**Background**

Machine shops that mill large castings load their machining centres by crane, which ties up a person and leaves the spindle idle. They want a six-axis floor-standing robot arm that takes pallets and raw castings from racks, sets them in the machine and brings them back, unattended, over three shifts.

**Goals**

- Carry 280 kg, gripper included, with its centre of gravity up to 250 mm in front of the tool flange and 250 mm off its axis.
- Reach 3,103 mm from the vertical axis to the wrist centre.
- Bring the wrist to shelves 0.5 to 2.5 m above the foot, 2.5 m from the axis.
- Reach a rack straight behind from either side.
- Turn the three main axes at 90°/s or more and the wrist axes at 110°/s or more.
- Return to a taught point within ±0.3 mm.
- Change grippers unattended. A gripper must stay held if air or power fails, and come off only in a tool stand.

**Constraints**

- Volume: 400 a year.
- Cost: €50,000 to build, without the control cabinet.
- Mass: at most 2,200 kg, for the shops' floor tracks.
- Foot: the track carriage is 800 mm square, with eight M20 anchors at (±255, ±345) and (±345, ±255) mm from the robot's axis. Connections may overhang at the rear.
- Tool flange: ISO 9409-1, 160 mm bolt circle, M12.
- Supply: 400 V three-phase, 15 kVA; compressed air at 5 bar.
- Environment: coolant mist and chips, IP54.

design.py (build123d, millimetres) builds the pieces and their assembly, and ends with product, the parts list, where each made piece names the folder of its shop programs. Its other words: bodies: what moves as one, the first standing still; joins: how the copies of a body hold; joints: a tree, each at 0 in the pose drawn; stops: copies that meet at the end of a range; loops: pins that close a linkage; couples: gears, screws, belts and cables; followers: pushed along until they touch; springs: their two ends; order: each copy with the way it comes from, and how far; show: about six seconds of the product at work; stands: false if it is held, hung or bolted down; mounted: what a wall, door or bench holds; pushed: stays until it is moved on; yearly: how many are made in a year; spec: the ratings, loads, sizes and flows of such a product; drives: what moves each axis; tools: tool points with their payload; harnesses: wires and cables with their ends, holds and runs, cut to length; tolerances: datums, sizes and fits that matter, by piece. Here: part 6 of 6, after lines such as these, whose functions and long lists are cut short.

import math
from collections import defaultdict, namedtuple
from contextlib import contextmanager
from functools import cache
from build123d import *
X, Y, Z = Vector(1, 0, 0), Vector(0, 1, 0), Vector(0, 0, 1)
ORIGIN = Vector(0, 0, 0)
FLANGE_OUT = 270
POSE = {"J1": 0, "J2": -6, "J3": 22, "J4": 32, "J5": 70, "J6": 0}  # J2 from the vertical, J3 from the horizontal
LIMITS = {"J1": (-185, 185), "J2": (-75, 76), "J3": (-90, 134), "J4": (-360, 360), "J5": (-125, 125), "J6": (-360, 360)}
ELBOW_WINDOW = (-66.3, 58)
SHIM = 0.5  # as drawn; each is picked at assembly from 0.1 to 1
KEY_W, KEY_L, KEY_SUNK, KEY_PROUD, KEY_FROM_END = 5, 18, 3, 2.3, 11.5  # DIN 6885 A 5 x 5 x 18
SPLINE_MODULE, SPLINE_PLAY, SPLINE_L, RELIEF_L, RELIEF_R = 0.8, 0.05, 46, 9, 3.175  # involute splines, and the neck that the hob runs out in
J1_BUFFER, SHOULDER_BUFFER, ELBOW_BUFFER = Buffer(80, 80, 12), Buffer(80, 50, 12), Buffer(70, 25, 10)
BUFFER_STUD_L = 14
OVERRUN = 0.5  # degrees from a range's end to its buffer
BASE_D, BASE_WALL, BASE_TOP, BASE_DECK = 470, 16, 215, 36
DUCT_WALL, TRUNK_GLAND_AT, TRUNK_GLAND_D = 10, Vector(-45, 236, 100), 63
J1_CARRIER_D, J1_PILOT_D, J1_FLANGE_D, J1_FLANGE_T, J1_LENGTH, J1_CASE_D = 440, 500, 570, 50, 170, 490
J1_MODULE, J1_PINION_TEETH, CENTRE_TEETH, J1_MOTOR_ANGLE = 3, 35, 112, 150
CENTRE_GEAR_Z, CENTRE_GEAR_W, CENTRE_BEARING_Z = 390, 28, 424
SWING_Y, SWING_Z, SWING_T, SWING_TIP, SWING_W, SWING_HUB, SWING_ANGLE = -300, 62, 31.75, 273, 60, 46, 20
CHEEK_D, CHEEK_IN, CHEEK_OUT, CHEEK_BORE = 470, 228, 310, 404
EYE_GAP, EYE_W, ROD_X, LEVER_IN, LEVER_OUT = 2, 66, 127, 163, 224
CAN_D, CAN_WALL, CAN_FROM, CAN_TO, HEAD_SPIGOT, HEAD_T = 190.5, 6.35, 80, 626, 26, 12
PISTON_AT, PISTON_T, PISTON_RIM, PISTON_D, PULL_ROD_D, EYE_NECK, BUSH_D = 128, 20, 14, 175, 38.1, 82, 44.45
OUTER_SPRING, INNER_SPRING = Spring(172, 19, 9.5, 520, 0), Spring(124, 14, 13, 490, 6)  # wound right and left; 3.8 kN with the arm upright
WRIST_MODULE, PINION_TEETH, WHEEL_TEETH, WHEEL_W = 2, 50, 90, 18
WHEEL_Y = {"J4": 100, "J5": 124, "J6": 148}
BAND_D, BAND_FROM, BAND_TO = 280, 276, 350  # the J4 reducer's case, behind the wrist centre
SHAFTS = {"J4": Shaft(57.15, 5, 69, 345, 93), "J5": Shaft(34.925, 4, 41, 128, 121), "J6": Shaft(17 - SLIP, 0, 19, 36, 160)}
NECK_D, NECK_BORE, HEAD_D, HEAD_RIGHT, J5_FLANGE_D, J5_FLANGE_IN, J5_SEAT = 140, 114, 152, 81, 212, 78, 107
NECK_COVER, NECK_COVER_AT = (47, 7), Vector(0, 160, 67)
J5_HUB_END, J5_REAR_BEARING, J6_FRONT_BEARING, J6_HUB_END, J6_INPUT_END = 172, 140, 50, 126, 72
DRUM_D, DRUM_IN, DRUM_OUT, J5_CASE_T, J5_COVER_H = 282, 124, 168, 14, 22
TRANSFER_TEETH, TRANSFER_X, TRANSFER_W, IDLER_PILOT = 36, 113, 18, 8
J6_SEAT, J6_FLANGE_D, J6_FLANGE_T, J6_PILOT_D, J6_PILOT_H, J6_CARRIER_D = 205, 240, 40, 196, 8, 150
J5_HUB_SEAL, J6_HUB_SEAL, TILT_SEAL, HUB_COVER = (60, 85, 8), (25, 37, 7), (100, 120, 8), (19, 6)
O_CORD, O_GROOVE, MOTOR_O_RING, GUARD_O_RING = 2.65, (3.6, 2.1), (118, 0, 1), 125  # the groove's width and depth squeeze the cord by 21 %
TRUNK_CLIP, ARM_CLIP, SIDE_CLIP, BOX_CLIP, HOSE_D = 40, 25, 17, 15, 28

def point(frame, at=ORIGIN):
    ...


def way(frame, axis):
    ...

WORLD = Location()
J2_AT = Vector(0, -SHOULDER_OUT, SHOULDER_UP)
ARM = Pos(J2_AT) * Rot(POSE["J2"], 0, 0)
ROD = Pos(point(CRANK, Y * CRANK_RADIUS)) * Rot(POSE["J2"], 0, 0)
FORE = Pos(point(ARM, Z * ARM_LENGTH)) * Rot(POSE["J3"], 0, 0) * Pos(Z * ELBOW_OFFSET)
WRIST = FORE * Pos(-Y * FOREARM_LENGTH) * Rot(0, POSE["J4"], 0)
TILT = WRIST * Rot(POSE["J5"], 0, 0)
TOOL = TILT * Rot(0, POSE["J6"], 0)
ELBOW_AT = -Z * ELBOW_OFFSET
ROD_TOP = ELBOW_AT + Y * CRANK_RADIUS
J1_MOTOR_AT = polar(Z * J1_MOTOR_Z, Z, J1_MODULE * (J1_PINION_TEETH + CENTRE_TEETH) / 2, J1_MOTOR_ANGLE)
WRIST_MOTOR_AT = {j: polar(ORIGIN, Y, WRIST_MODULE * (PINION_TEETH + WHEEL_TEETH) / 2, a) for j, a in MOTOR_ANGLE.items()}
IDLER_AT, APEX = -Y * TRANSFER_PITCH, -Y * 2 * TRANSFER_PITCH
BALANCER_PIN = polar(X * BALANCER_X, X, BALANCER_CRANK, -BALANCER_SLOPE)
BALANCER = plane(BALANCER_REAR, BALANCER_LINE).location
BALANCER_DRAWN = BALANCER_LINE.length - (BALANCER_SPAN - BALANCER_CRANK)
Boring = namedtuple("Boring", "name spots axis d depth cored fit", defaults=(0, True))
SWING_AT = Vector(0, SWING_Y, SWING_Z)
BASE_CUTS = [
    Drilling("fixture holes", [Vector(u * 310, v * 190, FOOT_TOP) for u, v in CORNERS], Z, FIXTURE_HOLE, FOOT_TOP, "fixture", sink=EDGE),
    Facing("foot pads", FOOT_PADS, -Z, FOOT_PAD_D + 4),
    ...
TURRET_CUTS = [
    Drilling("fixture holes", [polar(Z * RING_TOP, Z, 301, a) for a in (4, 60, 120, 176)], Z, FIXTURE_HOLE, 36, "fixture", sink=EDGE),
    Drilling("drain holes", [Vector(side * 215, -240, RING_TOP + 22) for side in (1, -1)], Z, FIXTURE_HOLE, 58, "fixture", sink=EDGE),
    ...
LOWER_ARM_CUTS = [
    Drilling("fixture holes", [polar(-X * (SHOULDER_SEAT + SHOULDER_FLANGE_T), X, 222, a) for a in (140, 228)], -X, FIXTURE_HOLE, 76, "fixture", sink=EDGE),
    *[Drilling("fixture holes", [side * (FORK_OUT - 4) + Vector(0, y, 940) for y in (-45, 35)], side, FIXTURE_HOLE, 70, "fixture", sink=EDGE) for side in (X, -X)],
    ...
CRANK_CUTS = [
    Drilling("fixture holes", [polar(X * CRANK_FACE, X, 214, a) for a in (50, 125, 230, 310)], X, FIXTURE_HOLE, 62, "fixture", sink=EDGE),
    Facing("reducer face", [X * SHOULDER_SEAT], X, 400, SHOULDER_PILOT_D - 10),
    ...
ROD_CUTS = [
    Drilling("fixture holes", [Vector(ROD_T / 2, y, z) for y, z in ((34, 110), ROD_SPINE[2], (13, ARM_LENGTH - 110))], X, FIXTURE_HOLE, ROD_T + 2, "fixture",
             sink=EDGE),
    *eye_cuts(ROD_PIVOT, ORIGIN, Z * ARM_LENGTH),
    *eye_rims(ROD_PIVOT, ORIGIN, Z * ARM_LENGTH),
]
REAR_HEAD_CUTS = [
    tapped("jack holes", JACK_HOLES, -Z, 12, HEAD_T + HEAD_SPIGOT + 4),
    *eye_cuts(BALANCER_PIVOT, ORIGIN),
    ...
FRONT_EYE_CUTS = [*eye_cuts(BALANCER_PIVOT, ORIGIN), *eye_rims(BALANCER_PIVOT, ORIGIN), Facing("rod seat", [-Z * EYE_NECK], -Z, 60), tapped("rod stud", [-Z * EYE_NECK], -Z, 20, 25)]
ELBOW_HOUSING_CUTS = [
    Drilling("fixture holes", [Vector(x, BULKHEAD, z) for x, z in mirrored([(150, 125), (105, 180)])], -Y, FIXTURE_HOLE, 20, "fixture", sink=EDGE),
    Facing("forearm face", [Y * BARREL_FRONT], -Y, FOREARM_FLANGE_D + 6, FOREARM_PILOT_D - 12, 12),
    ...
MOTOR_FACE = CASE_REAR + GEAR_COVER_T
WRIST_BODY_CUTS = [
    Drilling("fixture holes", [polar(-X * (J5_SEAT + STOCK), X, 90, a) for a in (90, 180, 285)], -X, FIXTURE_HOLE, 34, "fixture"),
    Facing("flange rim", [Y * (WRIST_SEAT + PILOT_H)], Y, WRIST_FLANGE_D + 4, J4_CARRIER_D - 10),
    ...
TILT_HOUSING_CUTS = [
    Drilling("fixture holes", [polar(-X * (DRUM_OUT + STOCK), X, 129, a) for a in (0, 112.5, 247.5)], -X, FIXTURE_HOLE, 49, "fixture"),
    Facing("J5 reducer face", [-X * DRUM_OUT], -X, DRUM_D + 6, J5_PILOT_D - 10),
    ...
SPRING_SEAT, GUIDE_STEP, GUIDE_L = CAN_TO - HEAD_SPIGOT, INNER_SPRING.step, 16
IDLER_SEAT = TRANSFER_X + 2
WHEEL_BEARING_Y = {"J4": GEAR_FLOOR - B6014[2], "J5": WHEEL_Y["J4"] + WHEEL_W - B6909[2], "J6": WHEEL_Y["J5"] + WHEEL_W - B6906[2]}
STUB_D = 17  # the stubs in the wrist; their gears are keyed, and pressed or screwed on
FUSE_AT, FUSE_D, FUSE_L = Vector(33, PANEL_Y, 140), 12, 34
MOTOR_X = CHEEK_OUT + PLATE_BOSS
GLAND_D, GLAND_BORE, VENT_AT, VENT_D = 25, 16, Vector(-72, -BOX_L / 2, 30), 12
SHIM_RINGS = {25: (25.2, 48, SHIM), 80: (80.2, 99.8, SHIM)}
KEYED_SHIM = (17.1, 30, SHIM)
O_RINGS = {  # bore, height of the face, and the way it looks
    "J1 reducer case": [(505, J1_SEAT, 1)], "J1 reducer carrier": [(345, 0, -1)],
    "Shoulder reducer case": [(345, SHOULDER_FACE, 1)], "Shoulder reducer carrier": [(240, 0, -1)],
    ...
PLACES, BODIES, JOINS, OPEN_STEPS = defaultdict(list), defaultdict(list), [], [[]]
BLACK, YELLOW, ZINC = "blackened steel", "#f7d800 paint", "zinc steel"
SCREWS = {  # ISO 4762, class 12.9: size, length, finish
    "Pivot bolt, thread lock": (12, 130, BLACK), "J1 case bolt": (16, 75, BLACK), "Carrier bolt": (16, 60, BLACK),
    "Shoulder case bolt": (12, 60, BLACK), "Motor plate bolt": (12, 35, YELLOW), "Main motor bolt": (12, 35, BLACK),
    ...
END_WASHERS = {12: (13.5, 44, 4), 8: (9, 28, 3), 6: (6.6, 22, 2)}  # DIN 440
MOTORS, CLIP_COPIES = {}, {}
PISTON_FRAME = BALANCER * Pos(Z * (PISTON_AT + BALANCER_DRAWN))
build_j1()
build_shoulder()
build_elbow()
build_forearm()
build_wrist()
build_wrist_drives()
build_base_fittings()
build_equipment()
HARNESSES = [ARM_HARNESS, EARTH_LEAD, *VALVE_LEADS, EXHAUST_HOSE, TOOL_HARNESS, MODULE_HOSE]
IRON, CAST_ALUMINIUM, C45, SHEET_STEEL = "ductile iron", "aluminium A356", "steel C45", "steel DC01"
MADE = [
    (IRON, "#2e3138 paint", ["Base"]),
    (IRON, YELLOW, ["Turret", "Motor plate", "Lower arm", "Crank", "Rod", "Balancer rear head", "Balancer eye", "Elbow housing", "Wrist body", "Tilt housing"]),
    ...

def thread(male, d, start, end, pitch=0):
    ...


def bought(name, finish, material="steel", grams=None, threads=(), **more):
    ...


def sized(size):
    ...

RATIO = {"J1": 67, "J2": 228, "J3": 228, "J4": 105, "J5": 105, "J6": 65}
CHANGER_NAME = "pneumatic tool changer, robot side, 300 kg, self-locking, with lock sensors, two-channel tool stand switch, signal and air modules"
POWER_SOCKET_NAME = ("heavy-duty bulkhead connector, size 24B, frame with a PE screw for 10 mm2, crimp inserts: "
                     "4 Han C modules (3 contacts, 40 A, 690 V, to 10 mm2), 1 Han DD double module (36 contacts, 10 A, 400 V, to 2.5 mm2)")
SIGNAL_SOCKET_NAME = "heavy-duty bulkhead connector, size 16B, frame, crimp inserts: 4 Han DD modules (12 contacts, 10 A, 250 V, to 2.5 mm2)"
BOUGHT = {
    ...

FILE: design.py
    **{f"O-ring {bore}": bought(f"O-ring {bore} x {O_CORD}, NBR 70", "black rubber", "rubber NBR") for bore, *_ in sum(O_RINGS.values(), [MOTOR_O_RING, (GUARD_O_RING,)])},
    **{name: {"bought": f"ISO4762 M{size}x{length}", "finish": finish} for name, (size, length, finish) in SCREWS.items()},
    **{f"End washer M{size}": bought(f"washer DIN 440 M{size}, {sized(washer)}", ZINC) for size, washer in END_WASHERS.items()},
    **{f"Cable clip {bore}": bought(f"cushioned harness clip, bore {bore}, steel band with an M6 foot", ZINC, grams=bore) for bore in (TRUNK_CLIP, ARM_CLIP, SIDE_CLIP, BOX_CLIP)},
    "Earth lock washer": bought("toothed lock washer DIN 6797 A 6.4", ZINC),
    "Earth lock washer M8": bought("toothed lock washer DIN 6797 A 8.4", ZINC),
    **{f"Shim ring {bore}": bought(f"shim ring {bore} x {outside:.0f} x {SHIM}, steel", "bright steel") for bore, (_, outside, _) in SHIM_RINGS.items()},
    "Keyed shim": bought(f"arbor shim with a keyway, {STUB_D} x {KEYED_SHIM[1]} x {SHIM}, steel", "bright steel"),
    "Rod bush": bought("sintered bronze bush 1 1/2 x 1 3/4 x 1 1/2 inch", "bronze", "sintered bronze"),
    "Eye stud, thread lock": {"bought": "ROD M20x50"},
    "Key": bought("parallel key DIN6885 A 5 x 5 x 18, steel C45", "bright steel", C45),
    "Circlip 60": bought("shaft circlip DIN 471 60 x 2, groove 57 x 2.15", BLACK, "spring steel", flexible=True),
    "Circlip 47": bought("bore circlip DIN 472 47 x 1.75, groove 49.5 x 1.85", BLACK, "spring steel", flexible=True),
    "Circlip 17": bought("shaft circlip DIN 471 17 x 1, groove 16.2 x 1.1", BLACK, "spring steel", flexible=True),
    "Cover dowel": {"bought": "ISO2338 8x24"},
    "Forearm dowel": {"bought": "ISO2338 10x30"},
    "Tool dowel": {"bought": "ISO2338 12x28"},
    "Standoff": {"bought": "STANDOFF M3x8"},
    "Clinch nut M4": {"bought": "CLINCH M4"},
    "Clinch nut M6": {"bought": "CLINCH M6"},
    **{f"{name} buffer": bought(f"polyurethane stop buffer {size.d} x {size.height}, 92 Shore A, one stud M{size.stud}", "black rubber", "rubber",
                                threads=[thread(True, size.stud, ORIGIN, -Z * BUFFER_STUD_L)])
       for name, size in (("J1", J1_BUFFER), ("Shoulder", SHOULDER_BUFFER), ("Elbow", ELBOW_BUFFER))},
    "Grease nipple": bought("cone grease nipple M10x1, 11 across flats", ZINC, threads=[thread(True, 10, ORIGIN, -Z * 5.5, 1)]),
    "Grease cup": bought("grease cup DIN 3411, 48 across, M10x1", ZINC, grams=90, threads=[thread(True, 10, ORIGIN, -Z * 9, 1)]),
    "Grease cup nut": bought("hex lock nut M10x1", ZINC, threads=[thread(False, 10, ORIGIN, Z * 5, 1)]),
    **{name: bought(f"sealing end cover {sized(size)}, rubber-coated", "black rubber", "rubber NBR") for name, size in (("Neck cover", NECK_COVER), ("Hub cover", HUB_COVER))},
    "Grease plug": bought("screw plug M10x1, DIN 908", ZINC, threads=[thread(True, 10, ORIGIN, -Z * 7, 1)]),
    "Power socket": bought(POWER_SOCKET_NAME, "grey paint", "aluminium", 290),
    "Main motor insert": bought(POWER_SOCKET_NAME, "grey plastic", "PC", 110),
    "Wrist and brake insert": bought(POWER_SOCKET_NAME, "grey plastic", "PC", 40),
    "Panel socket": bought(SIGNAL_SOCKET_NAME, "grey paint", "aluminium", 240),
    "Signal insert": bought(SIGNAL_SOCKET_NAME, "grey plastic", "PC", 80),
    "Battery box": bought("panel battery box with lid, 4 x D cells, 6 V, for the encoders' counts", "black plastic", "ABS", 720),
    "Battery fuse": bought("panel fuse holder 5 x 20, M12x1, with a 500 mA fuse", "black plastic", "PA6", 8, [thread(True, FUSE_D, ORIGIN, -Z * 10, 1)]),
    "Battery fuse nut": bought("hex lock nut M12x1, 14 across flats", "nickel", "brass", threads=[thread(False, FUSE_D, ORIGIN, Z * 4, 1)]),
    "Air inlet": bought("push-in bulkhead union 6 mm, M14x1", "nickel", "brass", threads=[thread(True, 14, ORIGIN, -Z * 9, 1)]),
    "Air inlet nut": bought("hex lock nut M14x1", "nickel", "brass", threads=[thread(False, 14, ORIGIN, Z * 4, 1)]),
    "Cable gland": bought("cable gland M25 x 1.5, multi-hole insert, nylon, IP68", "black plastic", "PA6", threads=[thread(True, GLAND_D, ORIGIN, -Z * 9, 1.5)]),
    "Cable gland nut": bought("hex lock nut M25x1.5, 30 across flats, 3.5 high", "nickel", "brass", threads=[thread(False, GLAND_D, ORIGIN, Z * 3.5, 1.5)]),
    "Trunk gland": bought("split cable gland M63 x 1.5, long thread, multi-hole insert, nylon, IP66", "black plastic", "PA6",
                          threads=[thread(True, TRUNK_GLAND_D, ORIGIN, -Z * 18, 1.5)]),
    "Trunk gland nut": bought("hex lock nut M63x1.5, 72 across flats, 7 high", "nickel", "brass", threads=[thread(False, TRUNK_GLAND_D, ORIGIN, Z * 7, 1.5)]),
    "Silencer": bought("bulkhead exhaust silencer M12x1.5, push-in 6 mm", "black plastic", "PA6", threads=[thread(True, VENT_D, ORIGIN, -Z * 9, 1.5)]),
    "Silencer nut": bought("hex lock nut M12x1.5, 15 across flats, 2.8 high", "nickel", "brass", threads=[thread(False, VENT_D, ORIGIN, Z * 2.8, 1.5)]),
    "Changer valve": bought("pneumatic valve block, a 5/2 and a 3/2 solenoid valve in series, spring return, 2 x 24 V DC 3 W, through port, push-in fittings",
                            "aluminium", "aluminium", 290),
    "Tool changer": bought(CHANGER_NAME, "#23252c paint", "aluminium", 7500),
    "Changer signal module": bought(CHANGER_NAME, "#23252c paint", "aluminium", 600),
    "Changer stand switch": bought(CHANGER_NAME, "black plastic", "PA6", 40),
    "Changer air module": bought(CHANGER_NAME, "#7a3b26 paint", "aluminium", 350),
    "Hose clamp": bought("pipe clamp DIN 3015, 28 mm, polyamide", "black plastic", "PA6"),
    "Hose clamp plate": bought("cover plate for pipe clamp DIN 3015, group 4", BLACK),
}


def hinge(name, parent, child, frame, spot, axis):
    limits = {"range": [limit - POSE[name] for limit in LIMITS[name]], "after": {other: 0 for other in LIMITS if other != name}} if name in LIMITS else {}
    return {"name": name, "type": "hinge", "on": parent, "moves": child, "at": list(point(frame, spot)), "axis": list(way(frame, axis)), **limits}


def spindle(name, parent, frame, spot, axis):
    return hinge(name, parent, name, frame, spot, axis)


def couple(follower, driver, ratio, *between, **more):
    return {"follows": follower, "drive": driver, "ratio": ratio, "between": list(between), **more}


def keyed(shaft, hub, key):
    place = PLACES["Key"][key - 1]
    return {"between": [shaft, hub], "at": list(point(place, X * KEY_SUNK)), "axis": list(way(place, Z))}


def splined(axis):
    flank = Vector(SPLINE_MODULE * SHAFTS[axis].teeth / 2, SHAFTS[axis].front + SPLINE_L / 2, 0)
    return {"between": [f"{axis} shaft", f"{axis} bevel"], "at": list(point(WRIST, flank)), "axis": list(way(WRIST, Y))}

def drive(axis, rated, peak, speed, **more):
    return {"joint": axis, "by": [MOTORS[axis]["stator"], MOTORS[axis]["rotor"]], "rated": rated, "peak": peak, "speed": speed, "brake": True, **more}


def close_seats(cuts):
    """Pilots are held to H7; bearing seats are drawn in the middle of their band."""
    return {"features": [{"at": list(spot - f.axis * f.depth / 2), "d": f.d, "size": "H7" if f.d == round(f.d, 1) else "JS7", "ra": 1.6}
                         for f in cuts if isinstance(f, Boring) and f.fit for spot in f.spots]}


def move(seconds, *angles):
    return {"move": {axis: angle - POSE[axis] for axis, angle in zip(POSE, angles)}, "seconds": seconds}


ELBOW_RANGE = [limit + side * OVERRUN - POSE["J3"] + POSE["J2"] for limit, side in zip(ELBOW_WINDOW, (-1, 1))]
product = {
    "name": "Six-axis industrial robot arm with a parallel link, 280 kg, 3103 mm reach",
    "yearly": 400,
    "pieces": {**{name: {"folder": name.lower().replace(" ", "_"), "material": material, "finish": finish} for material, finish, names in MADE for name in names},
               **BOUGHT},
    "bodies": dict(BODIES),
    "joins": JOINS,
    "joints": [
        hinge("J1", "base", "turret", WORLD, Z * (BASE_TOP + J1_LENGTH / 2), Z),
        # J2 and J3 reach their ends only together: the elbow's buffers keep it inside its window
        hinge("J2", "turret", "lower arm", WORLD, J2_AT - X * CHEEK_IN, X),
        hinge("J3", "turret", "crank", WORLD, J2_AT + X * CHEEK_IN, X),
        {**hinge("elbow", "lower arm", "forearm", FORE, ELBOW_AT, X), "range": ELBOW_RANGE},
        spindle("rod", "crank", ROD, X * ROD_X, X),
        hinge("J4", "forearm", "wrist", WRIST, Y * (BAND_FROM + BAND_TO) / 2, Y),
        hinge("J5", "wrist", "tilt", WRIST, ORIGIN, X),
        hinge("J6", "tilt", "flange", TILT, -Y * (J6_SEAT + J6_FLANGE_T / 2), Y),
        spindle("balancer", "turret", BALANCER, ORIGIN, X),
        {**spindle("balancer rod", "balancer", BALANCER, Z * CAN_TO, Z), "type": "slide", "range": [-BALANCER_DRAWN - 1, 175]},
        {**spindle("swing stop", "base", WORLD, SWING_AT - Y * SWING_T / 2, Y), "range": [-2 * SWING_ANGLE, 0]},
        spindle("J1 input", "turret", WORLD, Z * CENTRE_BEARING_Z, Z),
        spindle("J1 rotor", "turret", WORLD, J1_MOTOR_AT, Z),
        spindle("J2 rotor", "turret", WORLD, J2_AT - X * MOTOR_X, X),
        spindle("J3 rotor", "turret", WORLD, J2_AT + X * MOTOR_X, X),
        *[spindle(f"{axis} shaft", "forearm", FORE, Y * y, Y) for axis, y in WHEEL_BEARING_Y.items()],
        spindle("J5 bevel", "wrist", WRIST, Y * J5_REAR_BEARING, Y),
        spindle("J6 bevel", "wrist", WRIST, Y * J6_FRONT_BEARING, Y),
        *[spindle(f"{axis} rotor", "forearm", FORE, spot + Y * MOTOR_FACE, Y) for axis, spot in WRIST_MOTOR_AT.items()],
        spindle("J5 input", "wrist", WRIST, -X * DRUM_IN, X),
        spindle("cross shaft", "wrist", WRIST, X * HEAD_RIGHT, X),
        spindle("cross gear", "tilt", TILT, X * TRANSFER_X, X),
        spindle("idler", "tilt", TILT, IDLER_AT + X * IDLER_SEAT, X),
        spindle("transfer shaft", "tilt", TILT, APEX + X * HEAD_RIGHT, X),
        spindle("J6 input", "tilt", TILT, -Y * (J6_SEAT + J6_FLANGE_T / 2), Y),
    ],
    "loops": [{"between": ["rod", "forearm"], "at": list(point(FORE, ROD_TOP + X * ROD_X)), "axis": list(X)},
              {"between": ["balancer rod", "lower arm"], "at": list(point(ARM, BALANCER_PIN)), "axis": list(X)},
              # These are keyed and splined hubs, not pins: where a train passes J4 or J5, the hub adds that axis' turn to the train's own
              keyed("cross shaft", "cross gear", 1), splined("J6"), splined("J5")],
    "couples": [
        couple("J1 input", "J1", -RATIO["J1"], "J1 reducer input-1", "J1 reducer carrier-1", unit=True),
        couple("J1 rotor", "J1 input", -CENTRE_TEETH / J1_PINION_TEETH, "J1 pinion-1", "Centre gear-1"),
        couple("J2 rotor", "J2", -RATIO["J2"], "Shoulder reducer input-1", "Shoulder reducer case-1", unit=True),
        couple("J3 rotor", "J3", -RATIO["J3"], "Shoulder reducer input-2", "Shoulder reducer case-2", unit=True),
        couple("J4 shaft", "J4", RATIO["J4"], "J4 reducer input-1", "J4 reducer carrier-1", unit=True),
        couple("J5 input", "J5", -RATIO["J5"], "J5 reducer input-1", "J5 reducer case-1", unit=True),
        couple("J5 bevel", "J5 input", 1, "J5 tube bevel-1", "J5 input bevel-1"),
        couple("J6 input", "J6", RATIO["J6"], "J6 reducer input-1", "J6 reducer carrier-1", unit=True),
        couple("transfer shaft", "J6 input", 1, "J6 shaft bevel-2", "J6 input bevel-1"),
        couple("idler", "transfer shaft", -1, "Idler gear-1", "Transfer gear-2"),
        couple("cross gear", "idler", -1, "Transfer gear-1", "Idler gear-1"),
        couple("J6 bevel", "cross shaft", -1, "J6 hub bevel-1", "J6 shaft bevel-1"),
        *[couple(f"{axis} rotor", f"{axis} shaft", -WHEEL_TEETH / PINION_TEETH, f"{axis} pinion-1", f"{axis} wheel-1") for axis in WHEEL_Y],
    ],
    "followers": [{"joint": "swing stop", "between": ["Swing stop-1", "Stop dog-1"], "pushed": True}],
    "stops": [{"joint": "swing stop", "at": 0, "between": ["Swing stop-1", "J1 buffer-1"]},
              {"joint": "swing stop", "at": -2 * SWING_ANGLE, "between": ["Swing stop-1", "J1 buffer-2"]},
              {"joint": "elbow", "at": ELBOW_RANGE[0], "between": ["Elbow housing-1", "Elbow buffer-1"]},
              {"joint": "elbow", "at": ELBOW_RANGE[1], "between": ["Crank-1", "Elbow buffer-2"]}],
    "springs": [{"copy": copy, "from": ["balancer rod", list(point(PISTON_FRAME, Z * (PISTON_T + spring.step) + X * (spring.d - spring.wire) / 2))],
                 "to": ["balancer", list(point(BALANCER, Z * (SPRING_SEAT - spring.step) + X * (spring.d - spring.wire) / 2))]}
                for copy, spring in (("Outer spring-1", OUTER_SPRING), ("Inner spring-1", INNER_SPRING))],
    # Rated: the lesser of motor torque x ratio x 0.8 to 0.9, and what the reducer bears at the axis' mean speed (J1 to J3: 5 rpm).
    # Peak: what the reducer allows when it starts and stops. With the forearm level, 280 kg asks 9,450 N m of J3 at most.
    # The motor of J6 turns with J4 as well as with J5
    "drives": [drive("J1", 6800, 12250, 110), drive("J2", 9700, 17500, 105), drive("J3", 9700, 17500, 100), drive("J4", 2000, 4500, 125),
               drive("J5", 1960, 4500, 125, **{"with": "J4"}), drive("J6", 1200, 2500, 205, **{"with": "J5"})],
    "tools": [{"on": "Tool flange-1", "at": list(point(TOOL, -Y * FLANGE_OUT)), "payload_kg": 280}],
    "tolerances": {name: close_seats(cuts) for name, cuts in (
        ("Base", BASE_CUTS), ("Turret", TURRET_CUTS), ("Lower arm", LOWER_ARM_CUTS), ("Crank", CRANK_CUTS), ("Rod", ROD_CUTS), ("Balancer rear head", REAR_HEAD_CUTS),
        ("Balancer eye", FRONT_EYE_CUTS), ("Elbow housing", ELBOW_HOUSING_CUTS), ("Wrist body", WRIST_BODY_CUTS), ("Tilt housing", TILT_HOUSING_CUTS))},
    "harnesses": HARNESSES,
    "order": OPEN_STEPS[0],
    "show": [move(1.6, -35, 32, 24, 0, -24, 0), move(1.2, -35, -12, 8, 0, -8, 0), move(2.2, 150, -20, -12, 90, 40, 180),
             move(1.4, 150, 14, -28, 0, 28, 0), move(2.2, *POSE.values())],
    "stands": False,
    "mounted": ["Base-1"],
    # The watts are the cabinet's installed 15 kVA; at work the robot takes 3 to 6 kW
    "spec": {"grams": 1620000, "volts": 400, "watts": 15000, "ip": 54, "mates": [["Tool flange-1", "PCD 160"]]},
}
